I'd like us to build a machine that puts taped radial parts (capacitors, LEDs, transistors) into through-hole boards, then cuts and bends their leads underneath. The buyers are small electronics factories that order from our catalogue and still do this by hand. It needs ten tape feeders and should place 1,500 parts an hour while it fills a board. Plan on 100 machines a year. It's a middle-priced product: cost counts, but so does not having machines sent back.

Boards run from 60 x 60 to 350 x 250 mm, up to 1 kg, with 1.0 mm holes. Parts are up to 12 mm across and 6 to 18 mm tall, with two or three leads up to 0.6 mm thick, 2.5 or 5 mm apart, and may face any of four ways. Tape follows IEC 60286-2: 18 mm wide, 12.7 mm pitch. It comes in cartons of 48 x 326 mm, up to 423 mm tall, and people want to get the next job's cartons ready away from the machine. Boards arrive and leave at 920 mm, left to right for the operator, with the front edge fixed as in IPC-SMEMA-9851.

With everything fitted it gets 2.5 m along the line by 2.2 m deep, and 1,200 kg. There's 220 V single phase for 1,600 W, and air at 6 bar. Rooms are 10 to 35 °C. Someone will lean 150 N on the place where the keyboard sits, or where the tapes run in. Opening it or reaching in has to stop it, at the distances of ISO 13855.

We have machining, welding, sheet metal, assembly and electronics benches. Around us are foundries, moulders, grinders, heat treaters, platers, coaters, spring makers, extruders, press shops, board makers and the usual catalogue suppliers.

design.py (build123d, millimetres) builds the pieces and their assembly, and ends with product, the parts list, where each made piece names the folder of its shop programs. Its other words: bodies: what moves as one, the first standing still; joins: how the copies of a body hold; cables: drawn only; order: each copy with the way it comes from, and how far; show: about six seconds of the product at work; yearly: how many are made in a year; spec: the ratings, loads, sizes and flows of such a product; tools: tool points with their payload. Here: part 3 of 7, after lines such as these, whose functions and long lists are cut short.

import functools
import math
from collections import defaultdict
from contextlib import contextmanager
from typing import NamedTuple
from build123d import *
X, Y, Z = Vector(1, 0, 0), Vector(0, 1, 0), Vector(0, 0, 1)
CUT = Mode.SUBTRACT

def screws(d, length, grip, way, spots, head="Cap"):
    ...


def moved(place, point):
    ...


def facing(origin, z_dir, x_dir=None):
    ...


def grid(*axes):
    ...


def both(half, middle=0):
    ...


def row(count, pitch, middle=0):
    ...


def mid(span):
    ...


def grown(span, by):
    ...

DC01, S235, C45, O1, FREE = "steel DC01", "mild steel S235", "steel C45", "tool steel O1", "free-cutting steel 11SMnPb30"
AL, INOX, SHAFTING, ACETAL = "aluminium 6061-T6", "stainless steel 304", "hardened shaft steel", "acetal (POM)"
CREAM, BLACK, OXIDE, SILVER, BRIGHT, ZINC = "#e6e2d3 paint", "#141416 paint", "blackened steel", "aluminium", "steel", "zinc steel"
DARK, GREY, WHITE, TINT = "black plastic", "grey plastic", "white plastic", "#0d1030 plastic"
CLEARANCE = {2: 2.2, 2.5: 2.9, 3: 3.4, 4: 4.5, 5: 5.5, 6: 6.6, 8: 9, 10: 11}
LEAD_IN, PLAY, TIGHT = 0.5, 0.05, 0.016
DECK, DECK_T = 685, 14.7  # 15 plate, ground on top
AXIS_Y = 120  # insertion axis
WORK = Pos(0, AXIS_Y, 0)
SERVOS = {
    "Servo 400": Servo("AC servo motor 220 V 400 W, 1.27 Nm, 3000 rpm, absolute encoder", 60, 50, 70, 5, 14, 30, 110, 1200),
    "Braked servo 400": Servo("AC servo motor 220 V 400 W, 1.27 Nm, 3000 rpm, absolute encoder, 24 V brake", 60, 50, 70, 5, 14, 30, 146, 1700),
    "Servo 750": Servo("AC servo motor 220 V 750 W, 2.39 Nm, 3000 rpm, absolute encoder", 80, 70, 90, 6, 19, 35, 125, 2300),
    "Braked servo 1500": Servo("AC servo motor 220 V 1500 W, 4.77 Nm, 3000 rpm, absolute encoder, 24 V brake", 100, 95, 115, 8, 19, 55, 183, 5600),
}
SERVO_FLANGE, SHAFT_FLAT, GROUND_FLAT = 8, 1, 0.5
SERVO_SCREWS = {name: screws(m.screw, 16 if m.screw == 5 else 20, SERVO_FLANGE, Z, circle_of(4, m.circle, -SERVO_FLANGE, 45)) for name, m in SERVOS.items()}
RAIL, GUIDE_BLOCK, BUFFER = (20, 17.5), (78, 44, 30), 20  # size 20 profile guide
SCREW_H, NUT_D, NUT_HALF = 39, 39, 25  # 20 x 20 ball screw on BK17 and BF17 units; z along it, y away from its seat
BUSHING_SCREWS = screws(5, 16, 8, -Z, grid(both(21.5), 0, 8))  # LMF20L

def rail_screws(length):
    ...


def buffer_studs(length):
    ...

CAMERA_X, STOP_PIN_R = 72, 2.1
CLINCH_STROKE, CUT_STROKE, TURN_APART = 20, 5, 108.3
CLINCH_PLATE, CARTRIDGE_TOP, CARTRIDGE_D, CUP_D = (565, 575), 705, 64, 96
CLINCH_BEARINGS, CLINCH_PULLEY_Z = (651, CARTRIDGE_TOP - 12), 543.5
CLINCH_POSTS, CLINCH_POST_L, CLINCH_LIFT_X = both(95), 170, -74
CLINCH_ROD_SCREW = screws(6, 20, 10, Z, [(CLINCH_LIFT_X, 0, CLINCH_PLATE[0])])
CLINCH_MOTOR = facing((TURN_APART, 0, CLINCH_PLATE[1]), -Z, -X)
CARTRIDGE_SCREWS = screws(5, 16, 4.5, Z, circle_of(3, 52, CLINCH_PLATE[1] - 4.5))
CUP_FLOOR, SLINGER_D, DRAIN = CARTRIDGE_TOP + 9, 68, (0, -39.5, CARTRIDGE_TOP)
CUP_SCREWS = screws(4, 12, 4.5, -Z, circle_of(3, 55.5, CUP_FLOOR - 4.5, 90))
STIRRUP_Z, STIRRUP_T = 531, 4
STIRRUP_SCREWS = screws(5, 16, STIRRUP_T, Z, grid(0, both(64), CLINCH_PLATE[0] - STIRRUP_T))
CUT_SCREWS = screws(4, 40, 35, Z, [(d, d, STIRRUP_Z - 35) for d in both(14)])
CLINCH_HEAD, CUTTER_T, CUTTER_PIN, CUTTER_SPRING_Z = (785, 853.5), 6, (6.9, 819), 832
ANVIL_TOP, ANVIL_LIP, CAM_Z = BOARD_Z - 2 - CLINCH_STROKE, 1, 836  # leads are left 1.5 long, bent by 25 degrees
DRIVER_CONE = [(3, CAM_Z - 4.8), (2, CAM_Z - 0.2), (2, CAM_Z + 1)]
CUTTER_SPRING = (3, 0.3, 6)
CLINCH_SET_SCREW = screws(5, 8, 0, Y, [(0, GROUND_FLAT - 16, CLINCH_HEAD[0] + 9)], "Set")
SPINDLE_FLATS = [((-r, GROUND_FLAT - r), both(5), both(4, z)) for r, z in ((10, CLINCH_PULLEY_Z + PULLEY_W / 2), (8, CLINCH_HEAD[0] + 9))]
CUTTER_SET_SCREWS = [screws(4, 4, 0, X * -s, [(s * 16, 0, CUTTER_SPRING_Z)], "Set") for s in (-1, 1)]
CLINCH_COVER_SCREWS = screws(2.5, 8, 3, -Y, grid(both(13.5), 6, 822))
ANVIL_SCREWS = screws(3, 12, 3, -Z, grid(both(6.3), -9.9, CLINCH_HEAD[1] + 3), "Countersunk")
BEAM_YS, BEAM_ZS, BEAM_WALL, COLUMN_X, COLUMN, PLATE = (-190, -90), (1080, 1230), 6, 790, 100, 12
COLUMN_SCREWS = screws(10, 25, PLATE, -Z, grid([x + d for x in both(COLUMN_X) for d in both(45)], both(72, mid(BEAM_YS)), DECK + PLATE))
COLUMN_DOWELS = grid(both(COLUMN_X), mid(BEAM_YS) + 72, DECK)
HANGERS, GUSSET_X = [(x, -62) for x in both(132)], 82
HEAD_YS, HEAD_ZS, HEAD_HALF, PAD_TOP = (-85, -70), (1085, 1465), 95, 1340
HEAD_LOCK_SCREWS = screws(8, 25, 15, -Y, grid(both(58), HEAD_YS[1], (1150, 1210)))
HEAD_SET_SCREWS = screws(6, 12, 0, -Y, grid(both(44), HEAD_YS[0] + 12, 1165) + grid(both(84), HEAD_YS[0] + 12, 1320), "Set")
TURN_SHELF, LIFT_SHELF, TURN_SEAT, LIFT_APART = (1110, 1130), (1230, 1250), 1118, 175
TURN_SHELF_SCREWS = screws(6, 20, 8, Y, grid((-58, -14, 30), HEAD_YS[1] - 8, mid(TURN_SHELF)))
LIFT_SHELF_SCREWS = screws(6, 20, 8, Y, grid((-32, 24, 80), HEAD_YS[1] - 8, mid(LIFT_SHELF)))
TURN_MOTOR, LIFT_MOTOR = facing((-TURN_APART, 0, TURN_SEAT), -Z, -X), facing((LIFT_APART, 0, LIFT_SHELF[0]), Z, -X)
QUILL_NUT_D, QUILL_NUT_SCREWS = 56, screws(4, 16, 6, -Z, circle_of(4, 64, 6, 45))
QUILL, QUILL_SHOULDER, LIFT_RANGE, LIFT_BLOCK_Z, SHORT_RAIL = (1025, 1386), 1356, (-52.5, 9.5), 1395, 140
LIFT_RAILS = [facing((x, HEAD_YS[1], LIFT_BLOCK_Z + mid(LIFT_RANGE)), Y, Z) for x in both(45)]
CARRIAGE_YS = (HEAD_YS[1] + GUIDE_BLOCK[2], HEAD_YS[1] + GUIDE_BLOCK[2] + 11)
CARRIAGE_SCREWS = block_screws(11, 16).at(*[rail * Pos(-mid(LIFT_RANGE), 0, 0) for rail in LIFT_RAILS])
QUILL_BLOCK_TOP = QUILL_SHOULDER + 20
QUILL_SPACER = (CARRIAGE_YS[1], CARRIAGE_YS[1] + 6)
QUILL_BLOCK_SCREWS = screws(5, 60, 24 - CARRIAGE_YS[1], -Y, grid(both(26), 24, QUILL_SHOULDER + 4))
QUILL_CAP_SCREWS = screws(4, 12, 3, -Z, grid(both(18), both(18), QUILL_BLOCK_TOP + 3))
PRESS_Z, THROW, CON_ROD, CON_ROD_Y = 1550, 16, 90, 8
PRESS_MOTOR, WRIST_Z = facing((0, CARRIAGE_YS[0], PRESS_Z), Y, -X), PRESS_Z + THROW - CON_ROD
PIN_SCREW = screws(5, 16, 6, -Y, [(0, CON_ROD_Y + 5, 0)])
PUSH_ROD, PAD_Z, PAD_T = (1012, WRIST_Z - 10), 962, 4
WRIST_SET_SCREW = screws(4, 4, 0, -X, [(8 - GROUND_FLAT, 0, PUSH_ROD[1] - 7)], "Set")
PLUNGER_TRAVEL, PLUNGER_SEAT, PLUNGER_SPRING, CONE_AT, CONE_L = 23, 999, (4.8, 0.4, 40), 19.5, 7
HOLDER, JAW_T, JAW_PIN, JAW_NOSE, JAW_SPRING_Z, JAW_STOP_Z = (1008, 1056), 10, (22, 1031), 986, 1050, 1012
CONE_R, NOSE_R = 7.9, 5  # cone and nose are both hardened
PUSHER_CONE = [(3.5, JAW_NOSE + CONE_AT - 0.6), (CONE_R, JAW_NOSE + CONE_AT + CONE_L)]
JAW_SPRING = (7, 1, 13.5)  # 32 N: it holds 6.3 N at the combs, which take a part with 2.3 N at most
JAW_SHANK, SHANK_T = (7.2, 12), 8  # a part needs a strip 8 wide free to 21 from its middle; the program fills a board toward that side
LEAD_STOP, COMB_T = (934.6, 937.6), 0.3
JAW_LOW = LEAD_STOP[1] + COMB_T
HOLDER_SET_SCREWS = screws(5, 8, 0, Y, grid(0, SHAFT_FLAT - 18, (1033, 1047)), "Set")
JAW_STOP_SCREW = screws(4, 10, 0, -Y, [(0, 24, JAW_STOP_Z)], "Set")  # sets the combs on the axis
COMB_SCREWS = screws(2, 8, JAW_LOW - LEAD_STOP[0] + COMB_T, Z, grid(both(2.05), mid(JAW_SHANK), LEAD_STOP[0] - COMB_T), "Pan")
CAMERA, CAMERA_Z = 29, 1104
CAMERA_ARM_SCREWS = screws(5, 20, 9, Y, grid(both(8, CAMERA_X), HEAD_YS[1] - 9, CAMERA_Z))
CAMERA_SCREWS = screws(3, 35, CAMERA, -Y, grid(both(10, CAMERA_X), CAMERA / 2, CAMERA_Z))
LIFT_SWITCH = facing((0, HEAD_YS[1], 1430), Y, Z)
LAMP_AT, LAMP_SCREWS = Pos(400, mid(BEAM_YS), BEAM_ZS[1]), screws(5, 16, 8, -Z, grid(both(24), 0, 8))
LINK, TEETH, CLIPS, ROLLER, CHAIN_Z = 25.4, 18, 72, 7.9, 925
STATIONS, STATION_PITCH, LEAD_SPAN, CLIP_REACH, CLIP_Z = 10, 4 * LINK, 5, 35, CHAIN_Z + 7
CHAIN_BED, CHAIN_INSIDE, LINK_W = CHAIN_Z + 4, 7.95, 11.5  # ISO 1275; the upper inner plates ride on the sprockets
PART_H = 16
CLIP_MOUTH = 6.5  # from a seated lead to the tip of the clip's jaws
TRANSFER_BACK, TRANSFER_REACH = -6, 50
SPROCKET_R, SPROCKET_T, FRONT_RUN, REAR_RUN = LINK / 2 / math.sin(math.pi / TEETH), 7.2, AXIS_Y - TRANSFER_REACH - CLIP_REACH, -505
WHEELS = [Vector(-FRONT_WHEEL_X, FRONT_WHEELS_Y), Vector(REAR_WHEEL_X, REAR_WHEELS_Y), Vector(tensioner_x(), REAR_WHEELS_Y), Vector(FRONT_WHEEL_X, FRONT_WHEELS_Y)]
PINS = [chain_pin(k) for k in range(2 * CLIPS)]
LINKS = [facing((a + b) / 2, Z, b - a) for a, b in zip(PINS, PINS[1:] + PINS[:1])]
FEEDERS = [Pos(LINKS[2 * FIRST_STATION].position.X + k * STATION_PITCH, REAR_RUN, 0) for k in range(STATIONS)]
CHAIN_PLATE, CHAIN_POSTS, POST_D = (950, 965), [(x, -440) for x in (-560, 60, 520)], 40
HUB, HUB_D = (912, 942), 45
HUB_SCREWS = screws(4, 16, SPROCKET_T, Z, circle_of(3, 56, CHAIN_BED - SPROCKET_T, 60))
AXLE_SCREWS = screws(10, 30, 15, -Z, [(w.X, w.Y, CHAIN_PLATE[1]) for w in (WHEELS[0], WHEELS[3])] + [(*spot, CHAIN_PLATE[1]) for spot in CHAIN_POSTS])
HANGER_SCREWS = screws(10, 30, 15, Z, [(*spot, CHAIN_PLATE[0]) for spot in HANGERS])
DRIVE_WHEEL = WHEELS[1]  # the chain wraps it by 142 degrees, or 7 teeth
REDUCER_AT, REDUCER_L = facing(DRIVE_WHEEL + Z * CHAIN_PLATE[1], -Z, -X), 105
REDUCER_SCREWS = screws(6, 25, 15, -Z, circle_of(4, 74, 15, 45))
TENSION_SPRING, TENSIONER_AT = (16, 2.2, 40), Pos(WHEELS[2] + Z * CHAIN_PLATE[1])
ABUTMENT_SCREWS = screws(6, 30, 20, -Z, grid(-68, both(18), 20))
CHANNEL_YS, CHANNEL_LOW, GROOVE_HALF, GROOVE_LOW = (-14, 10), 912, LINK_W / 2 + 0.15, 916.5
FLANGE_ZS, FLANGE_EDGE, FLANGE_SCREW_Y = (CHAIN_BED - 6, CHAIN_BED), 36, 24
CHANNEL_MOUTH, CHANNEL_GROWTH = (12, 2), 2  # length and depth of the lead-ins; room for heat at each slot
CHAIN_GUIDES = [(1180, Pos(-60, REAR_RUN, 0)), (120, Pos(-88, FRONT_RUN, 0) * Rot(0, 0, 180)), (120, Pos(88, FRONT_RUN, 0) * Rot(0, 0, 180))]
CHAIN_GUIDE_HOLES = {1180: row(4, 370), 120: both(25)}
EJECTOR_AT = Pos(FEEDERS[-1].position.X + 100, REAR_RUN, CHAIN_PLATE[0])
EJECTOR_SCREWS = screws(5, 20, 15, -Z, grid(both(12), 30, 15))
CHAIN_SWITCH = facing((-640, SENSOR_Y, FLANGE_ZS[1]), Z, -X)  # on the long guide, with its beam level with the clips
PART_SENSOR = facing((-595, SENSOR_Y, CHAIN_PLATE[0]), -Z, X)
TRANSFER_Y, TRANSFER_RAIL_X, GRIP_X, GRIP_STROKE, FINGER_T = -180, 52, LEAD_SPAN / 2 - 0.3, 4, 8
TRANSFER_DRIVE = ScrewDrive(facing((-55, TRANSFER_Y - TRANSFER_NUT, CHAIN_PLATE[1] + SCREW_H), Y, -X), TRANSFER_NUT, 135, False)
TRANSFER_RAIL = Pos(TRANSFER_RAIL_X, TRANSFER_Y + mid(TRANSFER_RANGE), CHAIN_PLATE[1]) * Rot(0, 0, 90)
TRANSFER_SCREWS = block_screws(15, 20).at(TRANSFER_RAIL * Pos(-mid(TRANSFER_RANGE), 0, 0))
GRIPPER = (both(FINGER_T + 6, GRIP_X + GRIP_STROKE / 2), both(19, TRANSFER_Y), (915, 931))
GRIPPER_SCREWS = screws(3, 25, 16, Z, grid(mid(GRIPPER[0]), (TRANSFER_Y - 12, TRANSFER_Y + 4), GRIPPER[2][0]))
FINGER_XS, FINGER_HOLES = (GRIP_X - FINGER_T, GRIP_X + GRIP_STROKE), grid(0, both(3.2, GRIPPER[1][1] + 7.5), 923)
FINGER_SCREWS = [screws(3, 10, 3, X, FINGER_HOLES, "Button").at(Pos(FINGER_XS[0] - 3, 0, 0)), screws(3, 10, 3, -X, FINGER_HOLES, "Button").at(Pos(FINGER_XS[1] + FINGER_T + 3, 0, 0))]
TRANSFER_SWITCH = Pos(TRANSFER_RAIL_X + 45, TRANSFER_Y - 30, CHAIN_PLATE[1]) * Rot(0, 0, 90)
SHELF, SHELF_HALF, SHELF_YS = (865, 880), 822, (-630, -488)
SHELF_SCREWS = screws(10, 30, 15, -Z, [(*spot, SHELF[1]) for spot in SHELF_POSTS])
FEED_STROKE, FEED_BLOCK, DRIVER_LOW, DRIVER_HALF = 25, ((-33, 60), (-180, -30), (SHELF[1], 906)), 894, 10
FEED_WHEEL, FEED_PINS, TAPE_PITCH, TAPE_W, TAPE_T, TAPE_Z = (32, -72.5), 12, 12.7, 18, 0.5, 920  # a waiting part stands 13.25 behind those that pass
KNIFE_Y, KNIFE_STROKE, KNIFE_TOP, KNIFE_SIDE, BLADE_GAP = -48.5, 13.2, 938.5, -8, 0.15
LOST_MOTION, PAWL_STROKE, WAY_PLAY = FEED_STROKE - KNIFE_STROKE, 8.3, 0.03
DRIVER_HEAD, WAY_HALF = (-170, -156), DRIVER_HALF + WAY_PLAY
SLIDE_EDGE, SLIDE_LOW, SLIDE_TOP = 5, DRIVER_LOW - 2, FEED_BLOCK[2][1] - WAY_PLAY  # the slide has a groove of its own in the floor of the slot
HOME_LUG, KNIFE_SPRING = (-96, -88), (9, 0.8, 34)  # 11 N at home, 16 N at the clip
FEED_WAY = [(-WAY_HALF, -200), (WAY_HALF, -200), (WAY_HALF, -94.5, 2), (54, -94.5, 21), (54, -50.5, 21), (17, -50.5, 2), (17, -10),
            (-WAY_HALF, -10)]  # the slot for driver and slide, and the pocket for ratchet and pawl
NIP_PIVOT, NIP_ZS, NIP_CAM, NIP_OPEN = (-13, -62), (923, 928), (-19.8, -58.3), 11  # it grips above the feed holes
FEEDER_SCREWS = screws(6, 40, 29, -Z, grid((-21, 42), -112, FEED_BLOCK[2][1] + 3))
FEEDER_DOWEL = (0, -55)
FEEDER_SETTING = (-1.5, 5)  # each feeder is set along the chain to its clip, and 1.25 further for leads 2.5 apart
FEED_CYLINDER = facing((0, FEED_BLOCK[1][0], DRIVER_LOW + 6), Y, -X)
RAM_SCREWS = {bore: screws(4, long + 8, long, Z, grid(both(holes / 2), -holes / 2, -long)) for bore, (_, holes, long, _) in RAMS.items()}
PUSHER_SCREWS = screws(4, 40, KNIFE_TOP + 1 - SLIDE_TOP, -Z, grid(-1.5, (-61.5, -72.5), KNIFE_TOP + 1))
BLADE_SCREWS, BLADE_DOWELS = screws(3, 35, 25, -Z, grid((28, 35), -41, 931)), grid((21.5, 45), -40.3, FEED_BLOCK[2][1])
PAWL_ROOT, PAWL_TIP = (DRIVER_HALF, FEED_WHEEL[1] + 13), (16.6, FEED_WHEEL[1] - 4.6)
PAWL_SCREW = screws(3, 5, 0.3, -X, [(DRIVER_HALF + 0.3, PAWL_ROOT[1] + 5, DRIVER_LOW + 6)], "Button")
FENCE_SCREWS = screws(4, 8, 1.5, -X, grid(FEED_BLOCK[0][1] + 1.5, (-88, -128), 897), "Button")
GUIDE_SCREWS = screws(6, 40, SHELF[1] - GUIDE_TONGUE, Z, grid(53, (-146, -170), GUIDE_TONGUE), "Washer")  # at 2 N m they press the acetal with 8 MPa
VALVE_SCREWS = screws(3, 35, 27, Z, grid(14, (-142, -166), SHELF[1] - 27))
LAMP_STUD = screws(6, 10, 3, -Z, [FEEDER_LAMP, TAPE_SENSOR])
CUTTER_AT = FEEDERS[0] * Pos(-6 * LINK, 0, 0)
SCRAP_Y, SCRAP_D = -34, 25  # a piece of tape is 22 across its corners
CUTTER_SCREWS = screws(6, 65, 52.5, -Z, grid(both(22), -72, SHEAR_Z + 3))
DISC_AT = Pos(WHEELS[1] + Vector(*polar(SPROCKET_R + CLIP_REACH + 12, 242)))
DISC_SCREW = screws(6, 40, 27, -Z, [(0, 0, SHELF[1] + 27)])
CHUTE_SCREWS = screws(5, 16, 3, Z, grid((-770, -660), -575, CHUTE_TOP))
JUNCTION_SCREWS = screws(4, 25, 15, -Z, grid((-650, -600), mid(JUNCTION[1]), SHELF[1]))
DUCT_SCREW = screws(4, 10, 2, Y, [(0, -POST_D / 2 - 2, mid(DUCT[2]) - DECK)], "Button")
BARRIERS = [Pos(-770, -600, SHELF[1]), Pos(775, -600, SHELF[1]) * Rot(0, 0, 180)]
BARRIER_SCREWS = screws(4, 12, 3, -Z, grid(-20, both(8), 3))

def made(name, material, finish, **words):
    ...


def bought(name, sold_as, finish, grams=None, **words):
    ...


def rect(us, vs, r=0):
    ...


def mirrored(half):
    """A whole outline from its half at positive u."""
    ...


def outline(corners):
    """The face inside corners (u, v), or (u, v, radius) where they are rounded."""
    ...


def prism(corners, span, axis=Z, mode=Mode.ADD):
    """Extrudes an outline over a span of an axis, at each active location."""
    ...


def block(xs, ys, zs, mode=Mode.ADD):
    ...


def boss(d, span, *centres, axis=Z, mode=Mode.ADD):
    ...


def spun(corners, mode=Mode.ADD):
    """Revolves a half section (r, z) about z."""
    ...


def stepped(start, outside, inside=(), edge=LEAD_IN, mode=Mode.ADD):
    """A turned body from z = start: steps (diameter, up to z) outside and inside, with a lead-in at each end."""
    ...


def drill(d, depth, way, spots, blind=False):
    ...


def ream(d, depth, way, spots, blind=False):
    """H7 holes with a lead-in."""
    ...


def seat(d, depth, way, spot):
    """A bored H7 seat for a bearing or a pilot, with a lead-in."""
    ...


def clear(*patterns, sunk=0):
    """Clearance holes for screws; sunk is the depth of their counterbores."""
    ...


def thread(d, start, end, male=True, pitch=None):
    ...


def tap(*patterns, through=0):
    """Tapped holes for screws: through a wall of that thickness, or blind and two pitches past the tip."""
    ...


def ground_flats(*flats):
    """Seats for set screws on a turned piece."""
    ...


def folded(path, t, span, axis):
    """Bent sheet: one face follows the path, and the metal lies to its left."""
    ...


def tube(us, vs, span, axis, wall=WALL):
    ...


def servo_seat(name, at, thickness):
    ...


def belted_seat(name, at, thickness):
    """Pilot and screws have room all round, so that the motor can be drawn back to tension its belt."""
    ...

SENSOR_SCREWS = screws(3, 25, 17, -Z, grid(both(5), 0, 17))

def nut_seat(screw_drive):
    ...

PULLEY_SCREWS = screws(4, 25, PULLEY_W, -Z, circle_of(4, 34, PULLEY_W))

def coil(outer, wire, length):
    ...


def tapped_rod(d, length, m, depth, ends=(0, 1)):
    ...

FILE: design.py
@made("Clinch plate", AL, SILVER)
def make_clinch_plate():
    with BuildPart() as p:
        half = [(TURN_APART + 38, 38, 8), (30, CLINCH_POSTS[1] + 30, 15), (-30, CLINCH_POSTS[1] + 30, 15), (CLINCH_LIFT_X - 16, 20, 8)]
        prism(half + [(x, -y, r) for x, y, r in reversed(half)], CLINCH_PLATE)
        boss(26, CLINCH_PLATE, mode=CUT)
        belted_seat("Servo 400", CLINCH_MOTOR, 10)
        for y in CLINCH_POSTS:
            seat(32.03, 10, -Z, (0, y, CLINCH_PLATE[1]))
            tap(BUSHING_SCREWS.at(Pos(0, y, CLINCH_PLATE[1])), through=10)
        clear(CARTRIDGE_SCREWS, sunk=5.5)
        clear(CLINCH_ROD_SCREW)
        tap(STIRRUP_SCREWS, through=10)
    return p.part


@made("Clinch cartridge", AL, SILVER)
def make_clinch_cartridge():
    with BuildPart() as p:
        stepped(CLINCH_PLATE[1], [(CARTRIDGE_D, CARTRIDGE_TOP)], [(25, CLINCH_BEARINGS[0] - 14), (40, CLINCH_BEARINGS[0]), (47 - TIGHT, CARTRIDGE_TOP)])
        tap(CARTRIDGE_SCREWS, CUP_SCREWS)
    return p.part


@made("Clinch spindle", "alloy steel 42CrMo4", BRIGHT)
def make_clinch_spindle():
    with BuildPart() as p:
        top = CLINCH_HEAD[0] + 17
        stepped(CLINCH_PULLEY_Z, [(20, CLINCH_BEARINGS[0] - 12), (25, CARTRIDGE_TOP), (31, CLINCH_HEAD[0]), (15.98, top)], [(10, top)])
        thread(25, (0, 0, CLINCH_BEARINGS[0] - 12), (0, 0, CLINCH_BEARINGS[0]), pitch=1.5)
        ground_flats(*SPINDLE_FLATS)
    return p.part


@made("Clinch spacer", FREE, BRIGHT)
def make_clinch_spacer():
    with BuildPart() as p:
        stepped(CLINCH_BEARINGS[0] + 12, [(31, CLINCH_BEARINGS[1])], [(25.2, CLINCH_BEARINGS[1])], edge=0.3)
    return p.part


@functools.cache
def lock_nut(d, pitch, outside, high):
    @bought(f"Lock nut M{d}", f"bearing lock nut M{d} x {pitch}", OXIDE, material=C45)
    def make_lock_nut():
        with BuildPart() as p:
            stepped(0, [(d + 5, 1), (outside, high)], [(d, high)], edge=0)
            with PolarLocations(outside / 2, 4):
                Box(4, 4, 4 * high, mode=CUT)
            thread(d, (0, 0, 0), (0, 0, high), male=False, pitch=pitch)
        return p.part
    return make_lock_nut


@made("Offcut cup", AL, SILVER)
def make_offcut_cup():
    """Holds the upper bearing down. With the slinger it forms a V gutter, which the suction hose empties."""
    low, top, r, rim = CARTRIDGE_TOP, CARTRIDGE_TOP + 33, SLINGER_D / 2 + 0.3, CUP_D / 2
    with BuildPart() as p:
        spun([(18, low), (rim - LEAD_IN, low), (rim, low + LEAD_IN), (rim, top), (rim - 1.5, top), (rim - 1.5, top - 6), (r, CUP_FLOOR + 2), (r, CUP_FLOOR),
              (r - 2, CUP_FLOOR), (r - 2, low + CUP_SCREWS.grip), (18, low + CUP_SCREWS.grip)])
        clear(CUP_SCREWS)
        drill(12, top - low, Z, [DRAIN])
        drill(4.2, top - low, Z, [(42, 0, low)])  # for the sensor's lead
    return p.part


@made("Slinger", AL, SILVER)
def make_slinger():
    """Roofs the bearing, and drags the lead ends round the gutter to the drain as it turns. Its gap to the cup is half a lead's thickness."""
    low, top, bore = CUP_FLOOR + 0.3, CUP_FLOOR + 24, 15.53
    with BuildPart() as p:
        spun([(bore + LEAD_IN, low), (SLINGER_D / 2 - 0.3, low), (SLINGER_D / 2, low + 0.3), (SLINGER_D / 2, CUP_FLOOR + 2), (bore + 0.6, top), (bore, top), (bore, low + LEAD_IN)])
    return p.part


@bought("Height collar", "slim clamp collar 20 x 34 x 12 with its screw", OXIDE, 55)
def make_height_collar():
    """The clinch rises against one on each post; they set the anvil 0.4 under the board."""
    with BuildPart() as p:
        stepped(0, [(34, 12)], [(20, 12)])
        block((0, 17), both(0.8), (0, 12), CUT)
    return p.part


@made("Cylinder stirrup", S235, ZINC)
def make_cylinder_stirrup():
    with BuildPart() as p:
        top, t = CLINCH_PLATE[0] - STIRRUP_T, STIRRUP_T
        folded([(-74, top), (-49, top, t), (-49, STIRRUP_Z, 2 * t), (49, STIRRUP_Z, 2 * t), (49, top, t), (74, top)], t, both(21), X)
        boss(13, (STIRRUP_Z, STIRRUP_Z + t), mode=CUT)
        clear(STIRRUP_SCREWS)
        tap(CUT_SCREWS, through=t)
    return p.part


@made("Clinch driver", O1, BRIGHT)
def make_clinch_driver():
    with BuildPart() as p:
        low = STIRRUP_Z + 5
        spun([(0, low - 7), (2, low - 7), (2.5, low - 6.5), (2.5, low + 2), (3, low + 2), *DRIVER_CONE, (1.5, CAM_Z + 1.5), (0, CAM_Z + 1.5)])
        thread(5, (0, 0, low - 7), (0, 0, low))
    return p.part


@made("Clinch housing", C45, OXIDE)
def make_clinch_housing():
    (low, top), half = CLINCH_HEAD, CUTTER_T / 2
    with BuildPart() as p:
        prism(mirrored([(16, low), (16, CAM_Z - 1), (9.5, CAM_Z + 5, 3.5), (9.5, top)]), both(13), Y)
        block(both(16), (half + 0.1, 13), (812, top), CUT)
        block(both(16), both(half + 0.1), (CAM_Z - 1, top), CUT)  # the cutters' eaves lie over the walls
        prism(rect(both(11), (812, top + 10), 3.5), both(half + 0.1), Y, CUT)
        ream(16, 18, Z, [(0, 0, low)], blind=True)
        drill(6.1, 28, Z, [(0, 0, low)])
        ream(3, 13 - half - 0.1, -Y, grid(both(CUTTER_PIN[0]), -half - 0.1, CUTTER_PIN[1]))
        tap(*CUTTER_SET_SCREWS, through=5)
        tap(CLINCH_SET_SCREW.at(Pos(0, 3 - GROUND_FLAT, 0)), through=5.5)
        tap(CLINCH_COVER_SCREWS.at(Pos(0, 0.1, 0)), ANVIL_SCREWS)
    return p.part


def clinch_cutter(wide):
    """Its blade reaches across the row of leads, and draws those within its width against the anvil's lip: 174 N, against 115 N for a lead of 0.7."""
    edge, half = ANVIL_TOP - ANVIL_LIP - 0.4, CUTTER_T / 2
    eave = [(16, CAM_Z - 0.2), (16, CAM_Z + 0.3)]  # it roofs spring and pivot, and sheds the lead ends outside the housing
    with BuildPart() as p:
        prism([(3.3, 814.5, 3), (10.4, 814.5, 3), (10.4, 822, 3), (7.5, 827, 3.5), (7.5, CAM_Z - 0.5, 1.6), (11.5, CAM_Z - 0.5), *eave, (5.5, 844, 3.5), (5.5, 848.2, 2), (-0.6, 848.2, 1.7), (-0.6, edge), (-2.8, edge - 0.4),
               (-3.4, 843.8, 2), (2.4, 843.8, 1.7), (2.02, CAM_Z), (3.3, CAM_Z - 4.8, 3.5)], both(half), Y)
        prism([(-10, 841.8), (2.4, 841.8), (13, 838.8), (13, edge), (-10, edge)], (-half, half - wide), Y, CUT)
        ream(3.02, CUTTER_T, Y, [(CUTTER_PIN[0], -half, CUTTER_PIN[1])])
        drill(3.2, 1.5, -X, [(7.5, 0, CUTTER_SPRING_Z)], blind=True)
    return p.part


@made("Narrow cutter", O1, BRIGHT)
def make_narrow_cutter():
    return clinch_cutter(1.7)


@made("Wide cutter", O1, BRIGHT)
def make_wide_cutter():
    return clinch_cutter(4.2)


@made("Cutter spring", "spring steel", BRIGHT)
def make_cutter_spring():
    return coil(*CUTTER_SPRING)


@made("Clinch cover", S235, OXIDE)
def make_clinch_cover():
    with BuildPart() as p:
        prism(mirrored([(16, 812.2), (16, CAM_Z - 1, 2), (0, CAM_Z + 10, 2)]), (3, 6), Y)  # offcuts slide off its gable
        clear(CLINCH_COVER_SCREWS)
    return p.part


@made("Anvil", O1, BRIGHT)
def make_anvil():
    with BuildPart() as p:
        low = CLINCH_HEAD[1]
        prism(rect(both(10.5), (-14, 6.5), 2), (low, low + 3))
        prism(rect(both(5.6), both(5.4), 2), (low, ANVIL_TOP))  # the nose stands between leads that are clinched already
        prism(rect(both(4.2), both(4), 1.7), (low, ANVIL_TOP - ANVIL_LIP), mode=CUT)
        prism(rect(both(1.1), both(3.8), 0.85), (low, ANVIL_TOP), mode=CUT)
        clear(ANVIL_SCREWS)
    return p.part


@bought("Lead sensor", "piezo disc sensor 12 mm", "brass", 1)
def make_lead_sensor():
    with BuildPart() as p:
        boss(12, (0, 2))
    return p.part


# ---- Beam
@made("Beam", S235, BLACK)
def make_beam():
    with BuildPart() as p:
        tube(BEAM_YS, BEAM_ZS, both(COLUMN_X + COLUMN / 2 + 10), X, BEAM_WALL)
        drill(10, BEAM_WALL, Z, grid(both(COLUMN_X), mid(BEAM_YS), BEAM_ZS[0]))  # vents for the columns
        tap(LAMP_SCREWS.at(LAMP_AT), through=BEAM_WALL)
    return p.part


@made("Column", S235, BLACK)
def make_column():
    with BuildPart() as p:
        tube(both(COLUMN / 2), BEAM_YS, (DECK + PLATE, BEAM_ZS[0]), Z, BEAM_WALL)
    return p.part


@made("Column foot", S235, BLACK)
def make_column_foot():
    with BuildPart() as p:
        prism(rect(both(64), both(92, mid(BEAM_YS)), 6), (DECK, DECK + PLATE))
        clear(COLUMN_SCREWS.only(0, 1, 2, 3).at(Pos(COLUMN_X, 0, 0)))
        ream(8.02, PLATE, -Z, [(0, COLUMN_DOWELS[0][1], DECK + PLATE)])  # both feet are reamed in one set-up after welding
    return p.part


@bought("Diamond pin", "relieved locating pin 8 x 24, shank p6", BRIGHT, 8)
def make_diamond_pin():
    """Locates across the beam only."""
    with BuildPart() as p:
        stepped(0, [(8.02, PLATE), (8, 24)], edge=0.8)
        for side in (-1, 1):
            prism([(side * x, y) for x, y in ((1, -4), (4, -4), (4, 4), (1, 4), (3, 0))], (PLATE, 24), mode=CUT)
    return p.part


@made("Head gusset", S235, BLACK)
def make_head_gusset():
    front = AXIS_Y + HEAD_YS[0] - PLATE
    with BuildPart() as p:
        prism([(BEAM_YS[1], BEAM_ZS[0] + 12), (front, BEAM_ZS[0] + 12), (front, PAD_TOP - 12), (front - 30, PAD_TOP - 12), (BEAM_YS[0] + 12, BEAM_ZS[1] + 15),
               (BEAM_YS[0] + 12, BEAM_ZS[1]), (BEAM_YS[1], BEAM_ZS[1])], both(PLATE / 2), X)
    return p.part


@made("Head pad", S235, BLACK)
def make_head_pad():
    with BuildPart() as p:
        prism(rect(both(HEAD_HALF + 8), (BEAM_ZS[0], PAD_TOP), 5), (HEAD_YS[0] - PLATE, HEAD_YS[0]), Y)
        tap(HEAD_LOCK_SCREWS, through=PLATE)
    return p.part


@made("Hanger lug", S235, BLACK)
def make_hanger_lug():
    with BuildPart() as p:
        prism(mirrored([(25, BEAM_YS[1] - HANGERS[0][1]), (25, 25, 12)]), (0, PLATE))
        drill(11, PLATE, Z, [(0, 0, 0)])
    return p.part


@bought("Work lamp", "gooseneck LED work lamp 24 V 6 W", DARK, 600)
def make_work_lamp():
    with BuildPart() as p:
        boss(64, (0, 8))
        with BuildLine(Plane.YZ) as neck:
            Line((0, 8), (0, 100))
            ThreePointArc((0, 100), (110, 210), (220, 100))
        with BuildSketch(Plane.XY.offset(8)):
            Circle(8)
        sweep(path=neck.line)
        with Locations((0, 220, 0)):
            spun([(0, 10), (42, 10), (42, 0), (45, 0), (40, 70), (20, 100), (0, 100)])
        clear(LAMP_SCREWS)
    return p.part


# ---- Head
@made("Head plate", AL, SILVER)
def make_head_plate():
    with BuildPart() as p:
        prism(rect(both(HEAD_HALF), HEAD_ZS, 6), HEAD_YS, Y)
        clear(HEAD_LOCK_SCREWS)
        clear(TURN_SHELF_SCREWS, LIFT_SHELF_SCREWS, sunk=7)
        clear(CAMERA_ARM_SCREWS, sunk=6)
        tap(HEAD_SET_SCREWS.at(Pos(0, 3, 0)), rail_screws(SHORT_RAIL).at(*LIFT_RAILS), buffer_studs(SHORT_RAIL).at(*LIFT_RAILS), through=15)
        tap(SENSOR_SCREWS.at(LIFT_SWITCH))
    return p.part


def quill_nut_seat(shelf):
    seat(QUILL_NUT_D, shelf[1] - shelf[0], -Z, (0, 0, shelf[1]))
    tap(QUILL_NUT_SCREWS.at(Pos(0, 0, shelf[1])))


@made("Turn shelf", AL, SILVER)
def make_turn_shelf():
    with BuildPart() as p:
        prism([(-TURN_APART - 36, HEAD_YS[1]), (44, HEAD_YS[1]), (44, 44, 20), (-TURN_APART - 36, 44, 8)], TURN_SHELF)
        block((-TURN_APART - 36, 34 - TURN_APART), both(80), (TURN_SEAT, TURN_SHELF[1]), CUT)
        quill_nut_seat(TURN_SHELF)
        belted_seat("Braked servo 400", TURN_MOTOR, TURN_SEAT - TURN_SHELF[0])
        tap(TURN_SHELF_SCREWS)
    return p.part


@made("Lift shelf", AL, SILVER)
def make_lift_shelf():
    with BuildPart() as p:
        prism([(-44, HEAD_YS[1]), (LIFT_APART + 58, HEAD_YS[1], 8), (LIFT_APART + 58, 58, 8), (-44, 58, 30)], LIFT_SHELF)
        quill_nut_seat(LIFT_SHELF)
        belted_seat("Braked servo 1500", LIFT_MOTOR, LIFT_SHELF[1] - LIFT_SHELF[0])
        tap(LIFT_SHELF_SCREWS)
    return p.part


QUILL_SET = "hollow ball screw spline 20 x 20 with two rotary nuts"


@bought("Quill", QUILL_SET, BRIGHT, material="bearing steel 100Cr6")
def make_quill():
    with BuildPart() as p:
        stepped(QUILL[0], [(20, QUILL_SHOULDER), (17, QUILL[1])], [(12, QUILL[1])], edge=0.3)
        block(both(10), (-10, SHAFT_FLAT - 10), (QUILL[0] + 3, HOLDER[1] - 3), CUT)  # clocks the jaw holder
        thread(17, (0, 0, QUILL_BLOCK_TOP), (0, 0, QUILL[1]), pitch=1)
    return p.part


@bought("Quill nut flange", QUILL_SET, BRIGHT, 230)
def make_quill_nut_flange():
    with BuildPart() as p:
        stepped(-20, [(QUILL_NUT_D - 0.03, 0), (72, 6)], [(43 + PLAY, -14.03), (49 + PLAY, -1.97), (43 + PLAY, 6)])
        clear(QUILL_NUT_SCREWS)
    return p.part


def quill_nut(face, way):
    with BuildPart() as p:
        stepped(-24, [(43, -14), (49, -2), (43, 12)], [(20 + PLAY, 12)])
        tap(PULLEY_SCREWS.at(facing((0, 0, face), way, X)))
    return p.part


@bought("Spline nut", QUILL_SET, BRIGHT, 290)
def make_spline_nut():
    return quill_nut(-24, -Z)


@bought("Screw nut", QUILL_SET, BRIGHT, 290)
def make_screw_nut():
    return quill_nut(12, Z)

@made("Head carriage", AL, SILVER)
def make_head_carriage():
    with BuildPart() as p:
        prism(mirrored([(70, 1346, 4), (70, 1430, 4), (36, 1470, 15), (36, PRESS_Z + 35, 6)]), CARRIAGE_YS, Y)
        prism(rect(both(17), (1392, 1505), 11), CARRIAGE_YS, Y, CUT)
        servo_seat("Braked servo 400", PRESS_MOTOR, 11)
        clear(CARRIAGE_SCREWS)
        tap(QUILL_BLOCK_SCREWS, through=11)
    return p.part


@made("Quill spacer", S235, OXIDE)
def make_quill_spacer():
    """With it and the wrist screw out, the lift belt passes over the top of the quill."""
    with BuildPart() as p:
        prism(rect(both(32), both(11, QUILL_SHOULDER + 4), 2), QUILL_SPACER, Y)
        clear(QUILL_BLOCK_SCREWS)
    return p.part


@made("Quill block", AL, SILVER)
def make_quill_block():
    with BuildPart() as p:
        span = (QUILL_SHOULDER - 7, QUILL_BLOCK_TOP)
        prism(mirrored([(32, QUILL_SPACER[1]), (32, 24, 1)]), span)
        boss(30, span, mode=CUT)
        seat(35 - TIGHT, 20, -Z, (0, 0, QUILL_BLOCK_TOP))
        clear(QUILL_BLOCK_SCREWS)
        tap(QUILL_CAP_SCREWS)
    return p.part


@made("Quill cap", S235, OXIDE)
def make_quill_cap():
    with BuildPart() as p:
        prism(rect(both(24), (QUILL_SPACER[1], 24), 4), (QUILL_BLOCK_TOP, QUILL_BLOCK_TOP + 3))
        boss(30, (QUILL_BLOCK_TOP, QUILL_BLOCK_TOP + 3), mode=CUT)
        clear(QUILL_CAP_SCREWS)
    return p.part


ECCENTRIC_FACE = CON_ROD_Y - 1 - CARRIAGE_YS[0]
ECCENTRIC_SCREW = screws(6, 12, 0, -X, [(18, 0, 21)], "Set")


@made("Eccentric", C45, OXIDE)
def make_eccentric():
    with BuildPart() as p:
        stepped(12, [(46, ECCENTRIC_FACE)], [(14.02, ECCENTRIC_FACE)])
        tap(ECCENTRIC_SCREW.at(Pos(5, 0, 0)), through=17)
        tap(screws(5, 10, 0, -Z, [(0, THROW, ECCENTRIC_FACE)]))
    return p.part


@made("Connecting rod", "alloy steel 42CrMo4", OXIDE)
def make_connecting_rod():
    with BuildPart() as p:
        with BuildSketch():
            with Locations((0, 0), (CON_ROD, 0)):
                Circle(12)
            with Locations((CON_ROD / 2, 0)):
                Rectangle(CON_ROD, 12)
        extrude(amount=5)
        ream(16 - TIGHT, 5, -Z, grid((0, CON_ROD), 0, 5))
    return p.part


@made("Wrist block", C45, OXIDE)
def make_wrist_block():
    with BuildPart() as p:
        prism(rect(both(8), (PUSH_ROD[1] - 14, WRIST_Z + 8), 2), (-8, CON_ROD_Y - 1), Y)
        ream(8.02, 14, Z, [(0, 0, PUSH_ROD[1] - 14)], blind=True)
        tap(PIN_SCREW.at(Pos(0, 0, WRIST_Z)), through=15)
        tap(WRIST_SET_SCREW.at(Pos(GROUND_FLAT, 0, 0)), through=4.6)
    return p.part


ROD_FLAT = ((4 - GROUND_FLAT, 4), both(4), both(3, PUSH_ROD[1] - 7))


@made("Push rod", SHAFTING, BRIGHT)
def make_push_rod():
    with BuildPart() as p:
        stepped(PUSH_ROD[0], [(8, PUSH_ROD[1])])
        drill(5, PLUNGER_SEAT + 2 + PLUNGER_SPRING[2] - PUSH_ROD[0], Z, [(0, 0, PUSH_ROD[0])], blind=True)
        ground_flats(ROD_FLAT)
    return p.part


@made("Pusher", "alloy steel 42CrMo4", BRIGHT)
def make_pusher():
    """Guides the plunger; its cone swings the jaw aside."""
    low, top, socket = PAD_Z + PAD_T + PLUNGER_TRAVEL, PUSH_ROD[0] + 10, 4 - TIGHT
    with BuildPart() as p:
        spun([(0, low), (3.2, low), (3.5, low + 0.6), *PUSHER_CONE, (CONE_R, top - 0.3), (CONE_R - 0.3, top), (0, top)])
        ream(2 * socket, top - PUSH_ROD[0], -Z, [(0, 0, top)], blind=True)
        ream(5, PUSH_ROD[0] - PLUNGER_SEAT, -Z, [(0, 0, PUSH_ROD[0])], blind=True)
        ream(4, top - low, -Z, [(0, 0, top)])
    return p.part


PLUNGER_LOW, PLUNGER_STEPS = PAD_Z + 1.5, [(4 - PLAY, PLUNGER_SEAT), (4.8, PLUNGER_SEAT + 2)]


@made("Plunger", SHAFTING, BRIGHT)
def make_plunger():
    with BuildPart() as p:
        stepped(PLUNGER_LOW, PLUNGER_STEPS, edge=0.2)
    return p.part


@made("Plunger spring", "spring steel", BRIGHT)
def make_plunger_spring():
    return coil(*PLUNGER_SPRING)


@made("Pusher pad", "rubber NBR", "#d8a030 plastic")
def make_pusher_pad():  # nitrile rubber
    with BuildPart() as p:
        stepped(PAD_Z, [(8.4, PAD_Z + PAD_T)], [(4, PAD_Z + PAD_T)], edge=0)
    return p.part


@made("Jaw holder", AL, SILVER)
def make_jaw_holder():
    with BuildPart() as p:
        prism(rect(both(14), HOLDER, 1), (-18, 29), Y)
        block(both(JAW_T / 2 + 0.03), (14, 29), HOLDER, CUT)
        drill(16.5, HOLDER[1] - HOLDER[0], -Z, [(0, 0, HOLDER[1])])
        ream(20.02, HOLDER[1] - QUILL[0] - 0.1, -Z, [(0, 0, HOLDER[1])], blind=True)  # the quill's end stands on its cone
        ream(4, 28, -X, [(14, *JAW_PIN)])
        drill(JAW_SPRING[0] + 0.3, 1.5, -Y, [(0, 14, JAW_SPRING_Z)], blind=True)
        tap(HOLDER_SET_SCREWS.at(Pos(0, -SHAFT_FLAT, 0)), through=8.5)
    return p.part


@made("Lead jaw", O1, BRIGHT)
def make_lead_jaw():
    (inner, outer), tail = JAW_SHANK, 11 + JAW_SPRING[2]
    with BuildPart() as p:
        prism([(inner, JAW_LOW), (outer, JAW_LOW), (outer, 980, 3.5), (24, 1004, 3), (24, 1018, 3.5), (31, 1040, 3), (31, HOLDER[1] + 6, 2), (tail, HOLDER[1] + 6, 2),
               (tail, 1043, 3.5), (17, 1037), (16, 1001, 3.5), (3.7, JAW_NOSE, NOSE_R), (3.7, JAW_NOSE - 3, 0.8), (inner, 978, 3.5)], both(JAW_T / 2), X)
        for xs in ((-JAW_T, -SHANK_T / 2), (SHANK_T / 2, JAW_T)):
            block(xs, (0, 20), (JAW_LOW, 965), CUT)
        ream(4.04, JAW_T, -X, [(JAW_T / 2, *JAW_PIN)])
        drill(JAW_SPRING[0] + 0.3, 1.5, Y, [(0, tail, JAW_SPRING_Z)], blind=True)
        tap(JAW_STOP_SCREW, through=8)
        tap(COMB_SCREWS)
    return p.part


def comb_holes(low, t):
    drill(CLEARANCE[COMB_SCREWS.d], t, Z, [(at.X, at.Y, low) for at, _ in COMB_SCREWS.seats])


@made("Lead stop", INOX, "stainless steel")
def make_lead_stop():
    """The combs above and below it draw the leads against its edge, which stands them upright on the axis."""
    with BuildPart() as p:
        prism(rect(both(SHANK_T / 2), (0.3, JAW_SHANK[1]), 0.5), LEAD_STOP)
        comb_holes(LEAD_STOP[0], LEAD_STOP[1] - LEAD_STOP[0])
    return p.part


@made("Lead comb", "spring steel", BRIGHT, flexible=True)
def make_lead_comb():
    """Three pairs of barbed tines take leads 2.5 and 5 apart. A tine presses a lead of 0.6 with 0.4 N as it passes the barb, and 0.2 N behind it."""
    span, tip, root = (0, COMB_T), -1.7, JAW_SHANK[0]
    tine = [(0.35, root), (0.35, 0.5), (0.17, -0.35), (0.55, tip), (0.9, tip), (0.75, 0.5), (0.75, root)]
    with BuildPart() as p:
        block(both(SHANK_T / 2), JAW_SHANK, span)
        with Locations(grid(row(3, LEAD_SPAN / 2), 0, 0)):
            for side in (-1, 1):
                prism([(side * x, y) for x, y in tine], span)
        comb_holes(0, COMB_T)
    return p.part


@made("Jaw spring", "spring steel", BRIGHT)
def make_jaw_spring():
    return coil(*JAW_SPRING)


@made("Camera arm", AL, SILVER)
def make_camera_arm():
    with BuildPart() as p:
        block(both(15, CAMERA_X), (HEAD_YS[1], -CAMERA / 2), both(10, CAMERA_Z))
        tap(CAMERA_ARM_SCREWS, CAMERA_SCREWS)
    return p.part


@bought("Camera", "machine vision camera 29 x 29 with 25 mm lens, 24 V 3 W", BLACK, 190)
def make_camera():
    with BuildPart() as p:
        block(both(CAMERA / 2, CAMERA_X), both(CAMERA / 2), (CAMERA_Z - 28, CAMERA_Z + 14))
        with Locations((CAMERA_X, 0, 0)):
            stepped(1008, [(30, 1030), (33, 1062), (27, CAMERA_Z - 28)])
        clear(CAMERA_SCREWS)
    return p.part


@bought("Ring light", "clamp-on LED ring light 24 V 3 W", BLACK, 90)
def make_ring_light():
    with BuildPart() as p:
        stepped(990, [(64, 1008), (42, 1022)], [(36, 1008), (30, 1022)])
    return p.part


# ---- Chain
def chain_guide_screws(length):
    return screws(5, 40, CHAIN_PLATE[0] - FLANGE_ZS[0], Z, grid(CHAIN_GUIDE_HOLES[length], FLANGE_SCREW_Y, FLANGE_ZS[0]))


@made("Chain plate", AL, "#202024 paint")
def make_chain_plate():
    with BuildPart() as p:
        with BuildSketch(Plane.XY.offset(CHAIN_PLATE[0])):
            Polygon(*WHEELS, align=None)
            offset(amount=55)
            with Locations((TRANSFER_RAIL_X, FRONT_RUN - 20)):
                RectangleRounded(44, 82, 10)
            with Locations((mid(GRIPPER[0]), FRONT_RUN - 20)):
                RectangleRounded(30, 240, 8, mode=CUT)
            add([outline([(s * 190, -370, 20), (s * 540, -370, 20), (s * 250, -140, 20), (s * 190, -140, 20)][::s]) for s in (-1, 1)], mode=CUT)
            with Locations(DRIVE_WHEEL):
                Circle(60.3 / 2, mode=CUT)
            with Locations(WHEELS[2]):
                SlotCenterToCenter(16, 12, mode=CUT)
        extrude(amount=CHAIN_PLATE[1] - CHAIN_PLATE[0])
        clear(AXLE_SCREWS, HANGER_SCREWS, REDUCER_SCREWS.at(REDUCER_AT), EJECTOR_SCREWS.at(EJECTOR_AT))
        transfer = [rail_screws(SHORT_RAIL).at(TRANSFER_RAIL), buffer_studs(SHORT_RAIL).at(TRANSFER_RAIL), SENSOR_SCREWS.at(TRANSFER_SWITCH), *TRANSFER_DRIVE.seats]
        tap(*[s.at(WORK) for s in transfer], *[chain_guide_screws(length).at(at) for length, at in CHAIN_GUIDES],
            ABUTMENT_SCREWS.at(TENSIONER_AT), SENSOR_SCREWS.at(PART_SENSOR), through=15)
        drill(6.5, 15, -Z, [(at.X, at.Y, CHAIN_PLATE[1]) for at, _ in SENSOR_SCREWS.at(CHAIN_SWITCH).seats])  # for screws and driver
    return p.part


@made("Chain post", FREE, OXIDE)
def make_chain_post():
    return tapped_rod(POST_D, CHAIN_PLATE[0] - DECK, 10, 18)


@made("Hanger", FREE, OXIDE)
def make_hanger():
    return tapped_rod(POST_D, BEAM_ZS[0] - CHAIN_PLATE[1], 10, 18)


@made("Sprocket", C45, BRIGHT)
def make_sprocket():
    with BuildPart() as p:
        gap = [(SPROCKET_R + 5, -8.5, 2), (SPROCKET_R - 7.15, 0, 4.1), (SPROCKET_R + 5, 8.5, 2)]
        span = (CHAIN_BED - SPROCKET_T, CHAIN_BED)
        prism([(*tuple(Vector(x, y).rotate(Axis.Z, 360 * k / TEETH))[:2], r) for k in range(TEETH) for x, y, r in gap], span)
        boss(HUB_D + 0.3, span, mode=CUT)
        clear(HUB_SCREWS)
    return p.part


def hub(inside):
    stepped(HUB[0], [(HUB_D, CHAIN_BED), (65, HUB[1])], inside)


@made("Idler hub", FREE, OXIDE)
def make_idler_hub():
    with BuildPart() as p:
        hub([(35 - TIGHT, HUB[0] + 20), (30, HUB[1])])
        tap(HUB_SCREWS, through=HUB[1] - CHAIN_BED)
    return p.part


HUB_SET_SCREW = screws(6, 12, 0, -X, [(24.5, 0, mid((CHAIN_BED, HUB[1])))], "Set")


@made("Drive hub", FREE, OXIDE)
def make_drive_hub():
    with BuildPart() as p:
        hub([(20.02, HUB[1])])
        tap(HUB_SCREWS, through=HUB[1] - CHAIN_BED)
        tap(HUB_SET_SCREW.at(Pos(8, 0, 0)), through=20)
        block((0, 12.8), both(3.025), HUB, CUT)  # keyway DIN 6885
    return p.part


@made("Idler axle", C45, BRIGHT)
def make_idler_axle():
    with BuildPart() as p:
        top = CHAIN_PLATE[0] - 0.5
        stepped(HUB[0] - 4, [(22, HUB[0]), (17, top)])
        tap(screws(10, 15, 0, -Z, [(0, 0, top)]))
    return p.part


@made("Idler spacer", FREE, BRIGHT)
def make_idler_spacer():
    with BuildPart() as p:
        stepped(HUB[0] + 20, [(22, HUB[1] + 2), (34, CHAIN_PLATE[0])], [(17.2, CHAIN_PLATE[0])], edge=0.3)
    return p.part


@bought("Chain", f"roller chain C2040, {2 * CLIPS} links with extended pins", OXIDE, 2100)
def make_chain():
    low, top = CHAIN_BED - CHAIN_INSIDE, CHAIN_BED
    with BuildPart() as p:
        for k, link in enumerate(LINKS):
            out = 0 if k % 2 else 1.55
            with BuildSketch(Plane(link).offset(top + out), Plane(link).offset(low - out - 1.4)):
                SlotCenterToCenter(LINK, LINK_W)
        extrude(amount=1.4)
        with Locations(*PINS):
            stepped(low - 3.5, [(4, low + PLAY), (ROLLER, top - PLAY), (4, CLIP_Z + 8.5)], edge=0)
    return p.part


@bought("Clip", "radial carrier clip with three pairs of sprung steel jaws for leads of 0.5 to 0.7, and chain lock clip", "#a8742c plastic", 11, material="PA6-GF30")
def make_clip():
    top, root, tip = CLIP_Z + 6, -26, -CLIP_REACH - CLIP_MOUTH
    with BuildPart() as p:
        prism(rect(both(22), (-20, 9), 2), (CLIP_Z, top))
        block(both(9), (root, -20), (top - 3, top))
        prism(rect(both(18), both(4), 3.9), (top, top + 1))  # lock clip
        with Locations(grid(row(3, LEAD_SPAN / 2), 0, 0)):
            for side in (-1, 1):
                prism([(side * x, y) for x, y in ((0.25, root), (0.25, tip + 1.2), (0.85, tip), (1.1, tip + 0.2), (0.75, tip + 1.4), (0.75, root))], (top - 3, top))
        boss(4, (CLIP_Z, top + 1), *grid(both(LINK / 2), 0, 0), mode=CUT)
    return p.part


@bought("Capacitor", "radial capacitor 10 x 16, the customer's part", "#1d6a48 plastic", 2, prop=True)
def make_capacitor():
    with BuildPart() as p:
        stepped(940, [(10, 940 + PART_H)])
        boss(0.6, (929.6, 940), *grid(both(LEAD_SPAN / 2), 0, 0))
    return p.part


def chain_guide(length, *tapped):
    """Its first screw locates it; the others stand in slots."""
    end, (mouth, flare), slot = length / 2, CHANNEL_MOUTH, CLEARANCE[5] / 2
    wall = mirrored([(end - mouth, GROOVE_HALF), (end, GROOVE_HALF + flare), (end, -GROOVE_HALF - flare), (end - mouth, -GROOVE_HALF)])
    with BuildPart() as p:
        block(both(end), CHANNEL_YS, (CHANNEL_LOW, CLIP_Z))
        block(both(end), (CHANNEL_YS[1], FLANGE_EDGE), FLANGE_ZS)
        prism(wall, (GROOVE_LOW, CLIP_Z), mode=CUT)
        for x in CHAIN_GUIDE_HOLES[length][1:]:
            prism(rect(both(slot + CHANNEL_GROWTH, x), both(slot, FLANGE_SCREW_Y), 2.6), FLANGE_ZS, mode=CUT)
        clear(chain_guide_screws(length).only(0))
        tap(*tapped, through=FLANGE_ZS[1] - FLANGE_ZS[0])
        for side in (-1, 1):
            prism([(side * (end - mouth), CLIP_Z), (side * end, CLIP_Z - flare), (side * end, CLIP_Z)], CHANNEL_YS, Y, CUT)
    return p.part


@made("Long chain guide", ACETAL, WHITE)
def make_long_chain_guide():
    length, at = CHAIN_GUIDES[0]
    return chain_guide(length, SENSOR_SCREWS.at(at.inverse() * CHAIN_SWITCH))


@made("Short chain guide", ACETAL, WHITE)
def make_short_chain_guide():
    return chain_guide(CHAIN_GUIDES[1][0])


@bought("Guide spacer", "round spacer 12 x 5.3 x 21", SILVER, material=AL)
def make_guide_spacer():
    with BuildPart() as p:
        stepped(CHAIN_BED, [(12, CHAIN_PLATE[0])], [(5.3, CHAIN_PLATE[0])], edge=0.3)
    return p.part


def spring_block(xs, face, way):
    prism(rect(xs, both(26), 3), (0, 20))
    drill(TENSION_SPRING[0] + 0.5, 4, way, [(face, 0, 10)], blind=True)


@made("Tension block", AL, SILVER)
def make_tension_block():
    with BuildPart() as p:
        spring_block((-22, 18), -22, X)
        drill(10.5, 20, -Z, [(0, 0, 20)])
    return p.part


@made("Spring abutment", AL, SILVER)
def make_spring_abutment():
    with BuildPart() as p:
        spring_block((-78, -54), -54, -X)
        clear(ABUTMENT_SCREWS)
    return p.part


@made("Tension spring", "spring steel", BRIGHT)
def make_tension_spring():
    return coil(*TENSION_SPRING)


@made("Ejector", S235, ZINC)
def make_ejector():
    """Its slant wipes a part that was left in a clip out of it."""
    with BuildPart() as p:
        prism([(-24, 40, 3), (-24, -CLIP_REACH - 6, 2), (24, -20, 3), (24, 40, 3)], (-8, 0))
        tap(EJECTOR_SCREWS, through=8)
    return p.part


REDUCER = "planetary reducer, frame 80, 10:1, 40 Nm, 8 arcmin, clamp hub"


@bought("Reducer case", REDUCER, SILVER, 1700)
def make_reducer_case():
    with BuildPart() as p:
        stepped(20 - REDUCER_L, [(84, 0), (60, 3)])
        prism(rect(both(41), both(41), 5), (-REDUCER_L, 22 - REDUCER_L))
        stepped(-REDUCER_L, [(70, 4 - REDUCER_L), (30 + PLAY, -70.03), (40 + PLAY, -29.97), (20 + PLAY, 3)], edge=0, mode=CUT)
        tap(REDUCER_SCREWS, SERVO_SCREWS["Servo 750"].at(Pos(0, 0, -REDUCER_L)))
    return p.part


@bought("Reducer input", REDUCER, BRIGHT, 150)
def make_reducer_input():
    with BuildPart() as p:
        stepped(6 - REDUCER_L, [(30, -70), (40, -50.05)], edge=0)
        boss(SERVOS["Servo 750"].shaft, (-REDUCER_L, 37 - REDUCER_L), mode=CUT)
    return p.part


@bought("Reducer output", REDUCER, BRIGHT, 350)
def make_reducer_output():
    with BuildPart() as p:
        stepped(-50, [(40, -30), (20, 50)])
        block((0, 12.5), both(3), (20, 48))  # key 6 x 6
    return p.part


# ---- Transfer
@made("Transfer carriage", AL, SILVER)
def make_transfer_carriage():
    (left, right), (low, top), seat_z = both(31, TRANSFER_DRIVE.at.position.X), both(25, TRANSFER_DRIVE.at.position.Z), CHAIN_PLATE[1] + GUIDE_BLOCK[2]
    (near, far), foot, end = GRIPPER[0], GRIPPER[2][1], TRANSFER_RAIL_X + 23
    with BuildPart() as p:
        prism([(left, low, 2), (near, low, 8.5), (near, foot), (far, foot), (far, seat_z, 8.5), (end, seat_z), (end, seat_z + 15, 2), (right, seat_z + 15, 8.5),
               (right, top, 2), (left, top, 2)], both(NUT_HALF, TRANSFER_Y), Y)
        nut_seat(TRANSFER_DRIVE)
        clear(TRANSFER_SCREWS)
        tap(GRIPPER_SCREWS)
    return p.part


GRIPPER_SLIDE = (FINGER_XS[1] - 2, FINGER_XS[1] + FINGER_T + 3)


def gripper_slide(more, play, mode):
    front, xs = GRIPPER[1][1], (GRIPPER_SLIDE[0] - more, GRIPPER_SLIDE[1])
    block(xs, (front - 8 - play, front - 3 + play), both(5.5 + play, 923), mode)
    block(xs, (front - 4, front), both(3.5 + play, 923), mode)


@bought("Gripper body", "gripper air cylinder, bore 10, one fixed jaw, with Hall switch", SILVER, 50)
def make_gripper_body():
    with BuildPart() as p:
        block(*GRIPPER)
        block((FINGER_XS[0] - 3, FINGER_XS[0]), (GRIPPER[1][1], GRIPPER[1][1] + 14), both(3.5, 923))
        gripper_slide(GRIP_STROKE, 0.03, CUT)
        clear(GRIPPER_SCREWS, FINGER_SCREWS[0])
    return p.part


@bought("Gripper jaw", "gripper air cylinder, bore 10, one fixed jaw, with Hall switch", BRIGHT, 6)
def make_gripper_jaw():
    with BuildPart() as p:
        gripper_slide(0, 0, Mode.ADD)
        block((GRIPPER_SLIDE[1] - 3, GRIPPER_SLIDE[1]), (GRIPPER[1][1], GRIPPER[1][1] + 14), both(3.5, 923))
        clear(FINGER_SCREWS[1])
    return p.part


def transfer_finger(stepped_tip):
    root, tip = GRIPPER[1][1] + 0.5, -TRANSFER_REACH
    with BuildPart() as p:
        prism([(root, 906, 3), (tip + 2.5, 906, 3), (tip + 2.5, 934), (tip - 3.5, 934), (tip - 9, 915, 2.2), (root + 14, 915, 2.2), (root + 14, 928, 2), (root, 928, 2)],
              (0, FINGER_T), X)
        if stepped_tip:  # 1.5 of it goes between the leads, and the step pushes the others into the comb
            prism(rect((tip - 0.35, tip + 10), (927, 940), 1.7), (0, FINGER_T - 1.5), X, CUT)
        tap(screws(3, 3, 0, X, FINGER_HOLES), through=FINGER_T)
    return p.part


@made("Fixed finger", "alloy steel 42CrMo4", BRIGHT)
def make_fixed_finger():
    return transfer_finger(True)


@made("Moving finger", "alloy steel 42CrMo4", BRIGHT)
def make_moving_finger():
    return transfer_finger(False)


# ---- Feeder bay
@made("Shelf post", FREE, OXIDE)
def make_shelf_post():
    with BuildPart() as p:
        high = SHELF[0] - DECK
        stepped(0, [(POST_D, high)])
        tap(screws(10, 18, 0, Z, [(0, 0, 0)]), screws(10, 18, 0, -Z, [(0, 0, high)]), DUCT_SCREW)
    return p.part


@made("Feeder shelf", S235, BLACK)
def make_feeder_shelf():
    with BuildPart() as p:
        prism(rect(both(SHELF_HALF), SHELF_YS, 5), SHELF)
        with Locations(CUTTER_AT):
            prism(rect(both(15), both(14, SCRAP_Y), 6), SHELF, mode=CUT)
        clear(SHELF_SCREWS, JUNCTION_SCREWS)
        ream(6, 15, -Z, [moved(at, (*FEEDER_DOWEL, SHELF[1])) for at in FEEDERS])
        tap(FEEDER_SCREWS.at(*FEEDERS), CUTTER_SCREWS.at(CUTTER_AT), CHUTE_SCREWS, BARRIER_SCREWS.at(*BARRIERS),
            DISC_SCREW.at(DISC_AT), through=15)
    return p.part


def setting_slots(wide, span, *spots):
    """Slots in a feeder for what stands still in the shelf."""
    for x, y, *_ in spots:
        prism(rect(grown((x - FEEDER_SETTING[1], x - FEEDER_SETTING[0]), wide / 2), both(wide / 2, y), 2.8), span, mode=CUT)


@made("Feeder block", "cast iron", OXIDE)
def make_feeder_block():
    way, top, groove = (DRIVER_LOW, FEED_BLOCK[2][1]), FEED_BLOCK[2][1], SLIDE_EDGE + WAY_PLAY
    lug = [(-WAY_HALF, HOME_LUG[1], 2), (-0.3, HOME_LUG[1], 3), (-0.3, HOME_LUG[0]), (-WAY_HALF - 2.5, HOME_LUG[0], 2.2), (-WAY_HALF - 2.5, HOME_LUG[0] - 4, 2.2),
           (-WAY_HALF, HOME_LUG[0] - 8)]
    with BuildPart() as p:
        prism(rect(*FEED_BLOCK[:2], 2), FEED_BLOCK[2])
        prism(FEED_WAY + lug, way, mode=CUT)
        prism([(-WAY_HALF, -200), (groove, -200), (groove, -10), (-WAY_HALF, -10), *lug], (SLIDE_LOW, DRIVER_LOW), mode=CUT)
        setting_slots(7, FEED_BLOCK[2], *[tuple(at) for at, _ in FEEDER_SCREWS.seats])
        setting_slots(6 + PLAY, (SHELF[1], SHELF[1] + 5), FEEDER_DOWEL)
        ream(3, 7, -Z, BLADE_DOWELS, blind=True)
        ream(4, 11, -Z, [(*NIP_CAM, top)], blind=True)
        tap(screws(6, 11, 0, -Z, [(*FEED_WHEEL, DRIVER_LOW)]), through=DRIVER_LOW - SHELF[1])
        tap(RAM_SCREWS[25].at(FEED_CYLINDER), BLADE_SCREWS, FENCE_SCREWS, GUIDE_SCREWS, VALVE_SCREWS, LAMP_STUD)
    return p.part


@made("Feeder cover", S235, OXIDE)
def make_feeder_cover():
    top = FEED_BLOCK[2][1]
    with BuildPart() as p:
        prism(rect((FEED_BLOCK[0][0], 52), (FEED_BLOCK[1][0] + 1, -100), 2), (top, top + 3))
        prism(rect(both(3, SLIDE_EDGE), (-160, -125), 2.9), (top, top + 3), mode=CUT)  # for oiling
        setting_slots(CLEARANCE[6], (top, top + 3), *[tuple(at) for at, _ in FEEDER_SCREWS.seats])
        clear(LAMP_STUD)
    return p.part


@made("Feeder driver", C45, BRIGHT)
def make_feeder_driver():
    (rear, face), edge, front = DRIVER_HEAD, SLIDE_EDGE + WAY_PLAY, PAWL_ROOT[1] + 10
    with BuildPart() as p:
        prism([(-DRIVER_HALF, rear), (DRIVER_HALF, rear), (DRIVER_HALF, front), (edge, front), (edge, face, 3.5), (-DRIVER_HALF, face)], (DRIVER_LOW, SLIDE_TOP - 0.1))
        tap(PAWL_SCREW, through=DRIVER_HALF - edge)
        tap(screws(6, 10, 0, Y, [(0, rear, DRIVER_LOW + 6)]), through=face - rear + 1)
    return p.part


@made("Knife slide", C45, BRIGHT)
def make_knife_slide():
    rear, seat_y, front = DRIVER_HEAD[1] + LOST_MOTION, HOME_LUG[0] - KNIFE_SPRING[2], KNIFE_Y - 4
    with BuildPart() as p:
        prism([(-DRIVER_HALF, rear), (SLIDE_EDGE, rear, 4), (SLIDE_EDGE, front, 1), (-DRIVER_HALF, front, 1), (-DRIVER_HALF, HOME_LUG[1], 2.5), (0, HOME_LUG[1], 2.6),
               (0, seat_y + 9), (2, seat_y + 5, 2.6), (2, seat_y, 2.6), (-DRIVER_HALF, seat_y)], (SLIDE_LOW, SLIDE_TOP))
        tap(PUSHER_SCREWS, through=SLIDE_TOP - SLIDE_LOW)
    return p.part
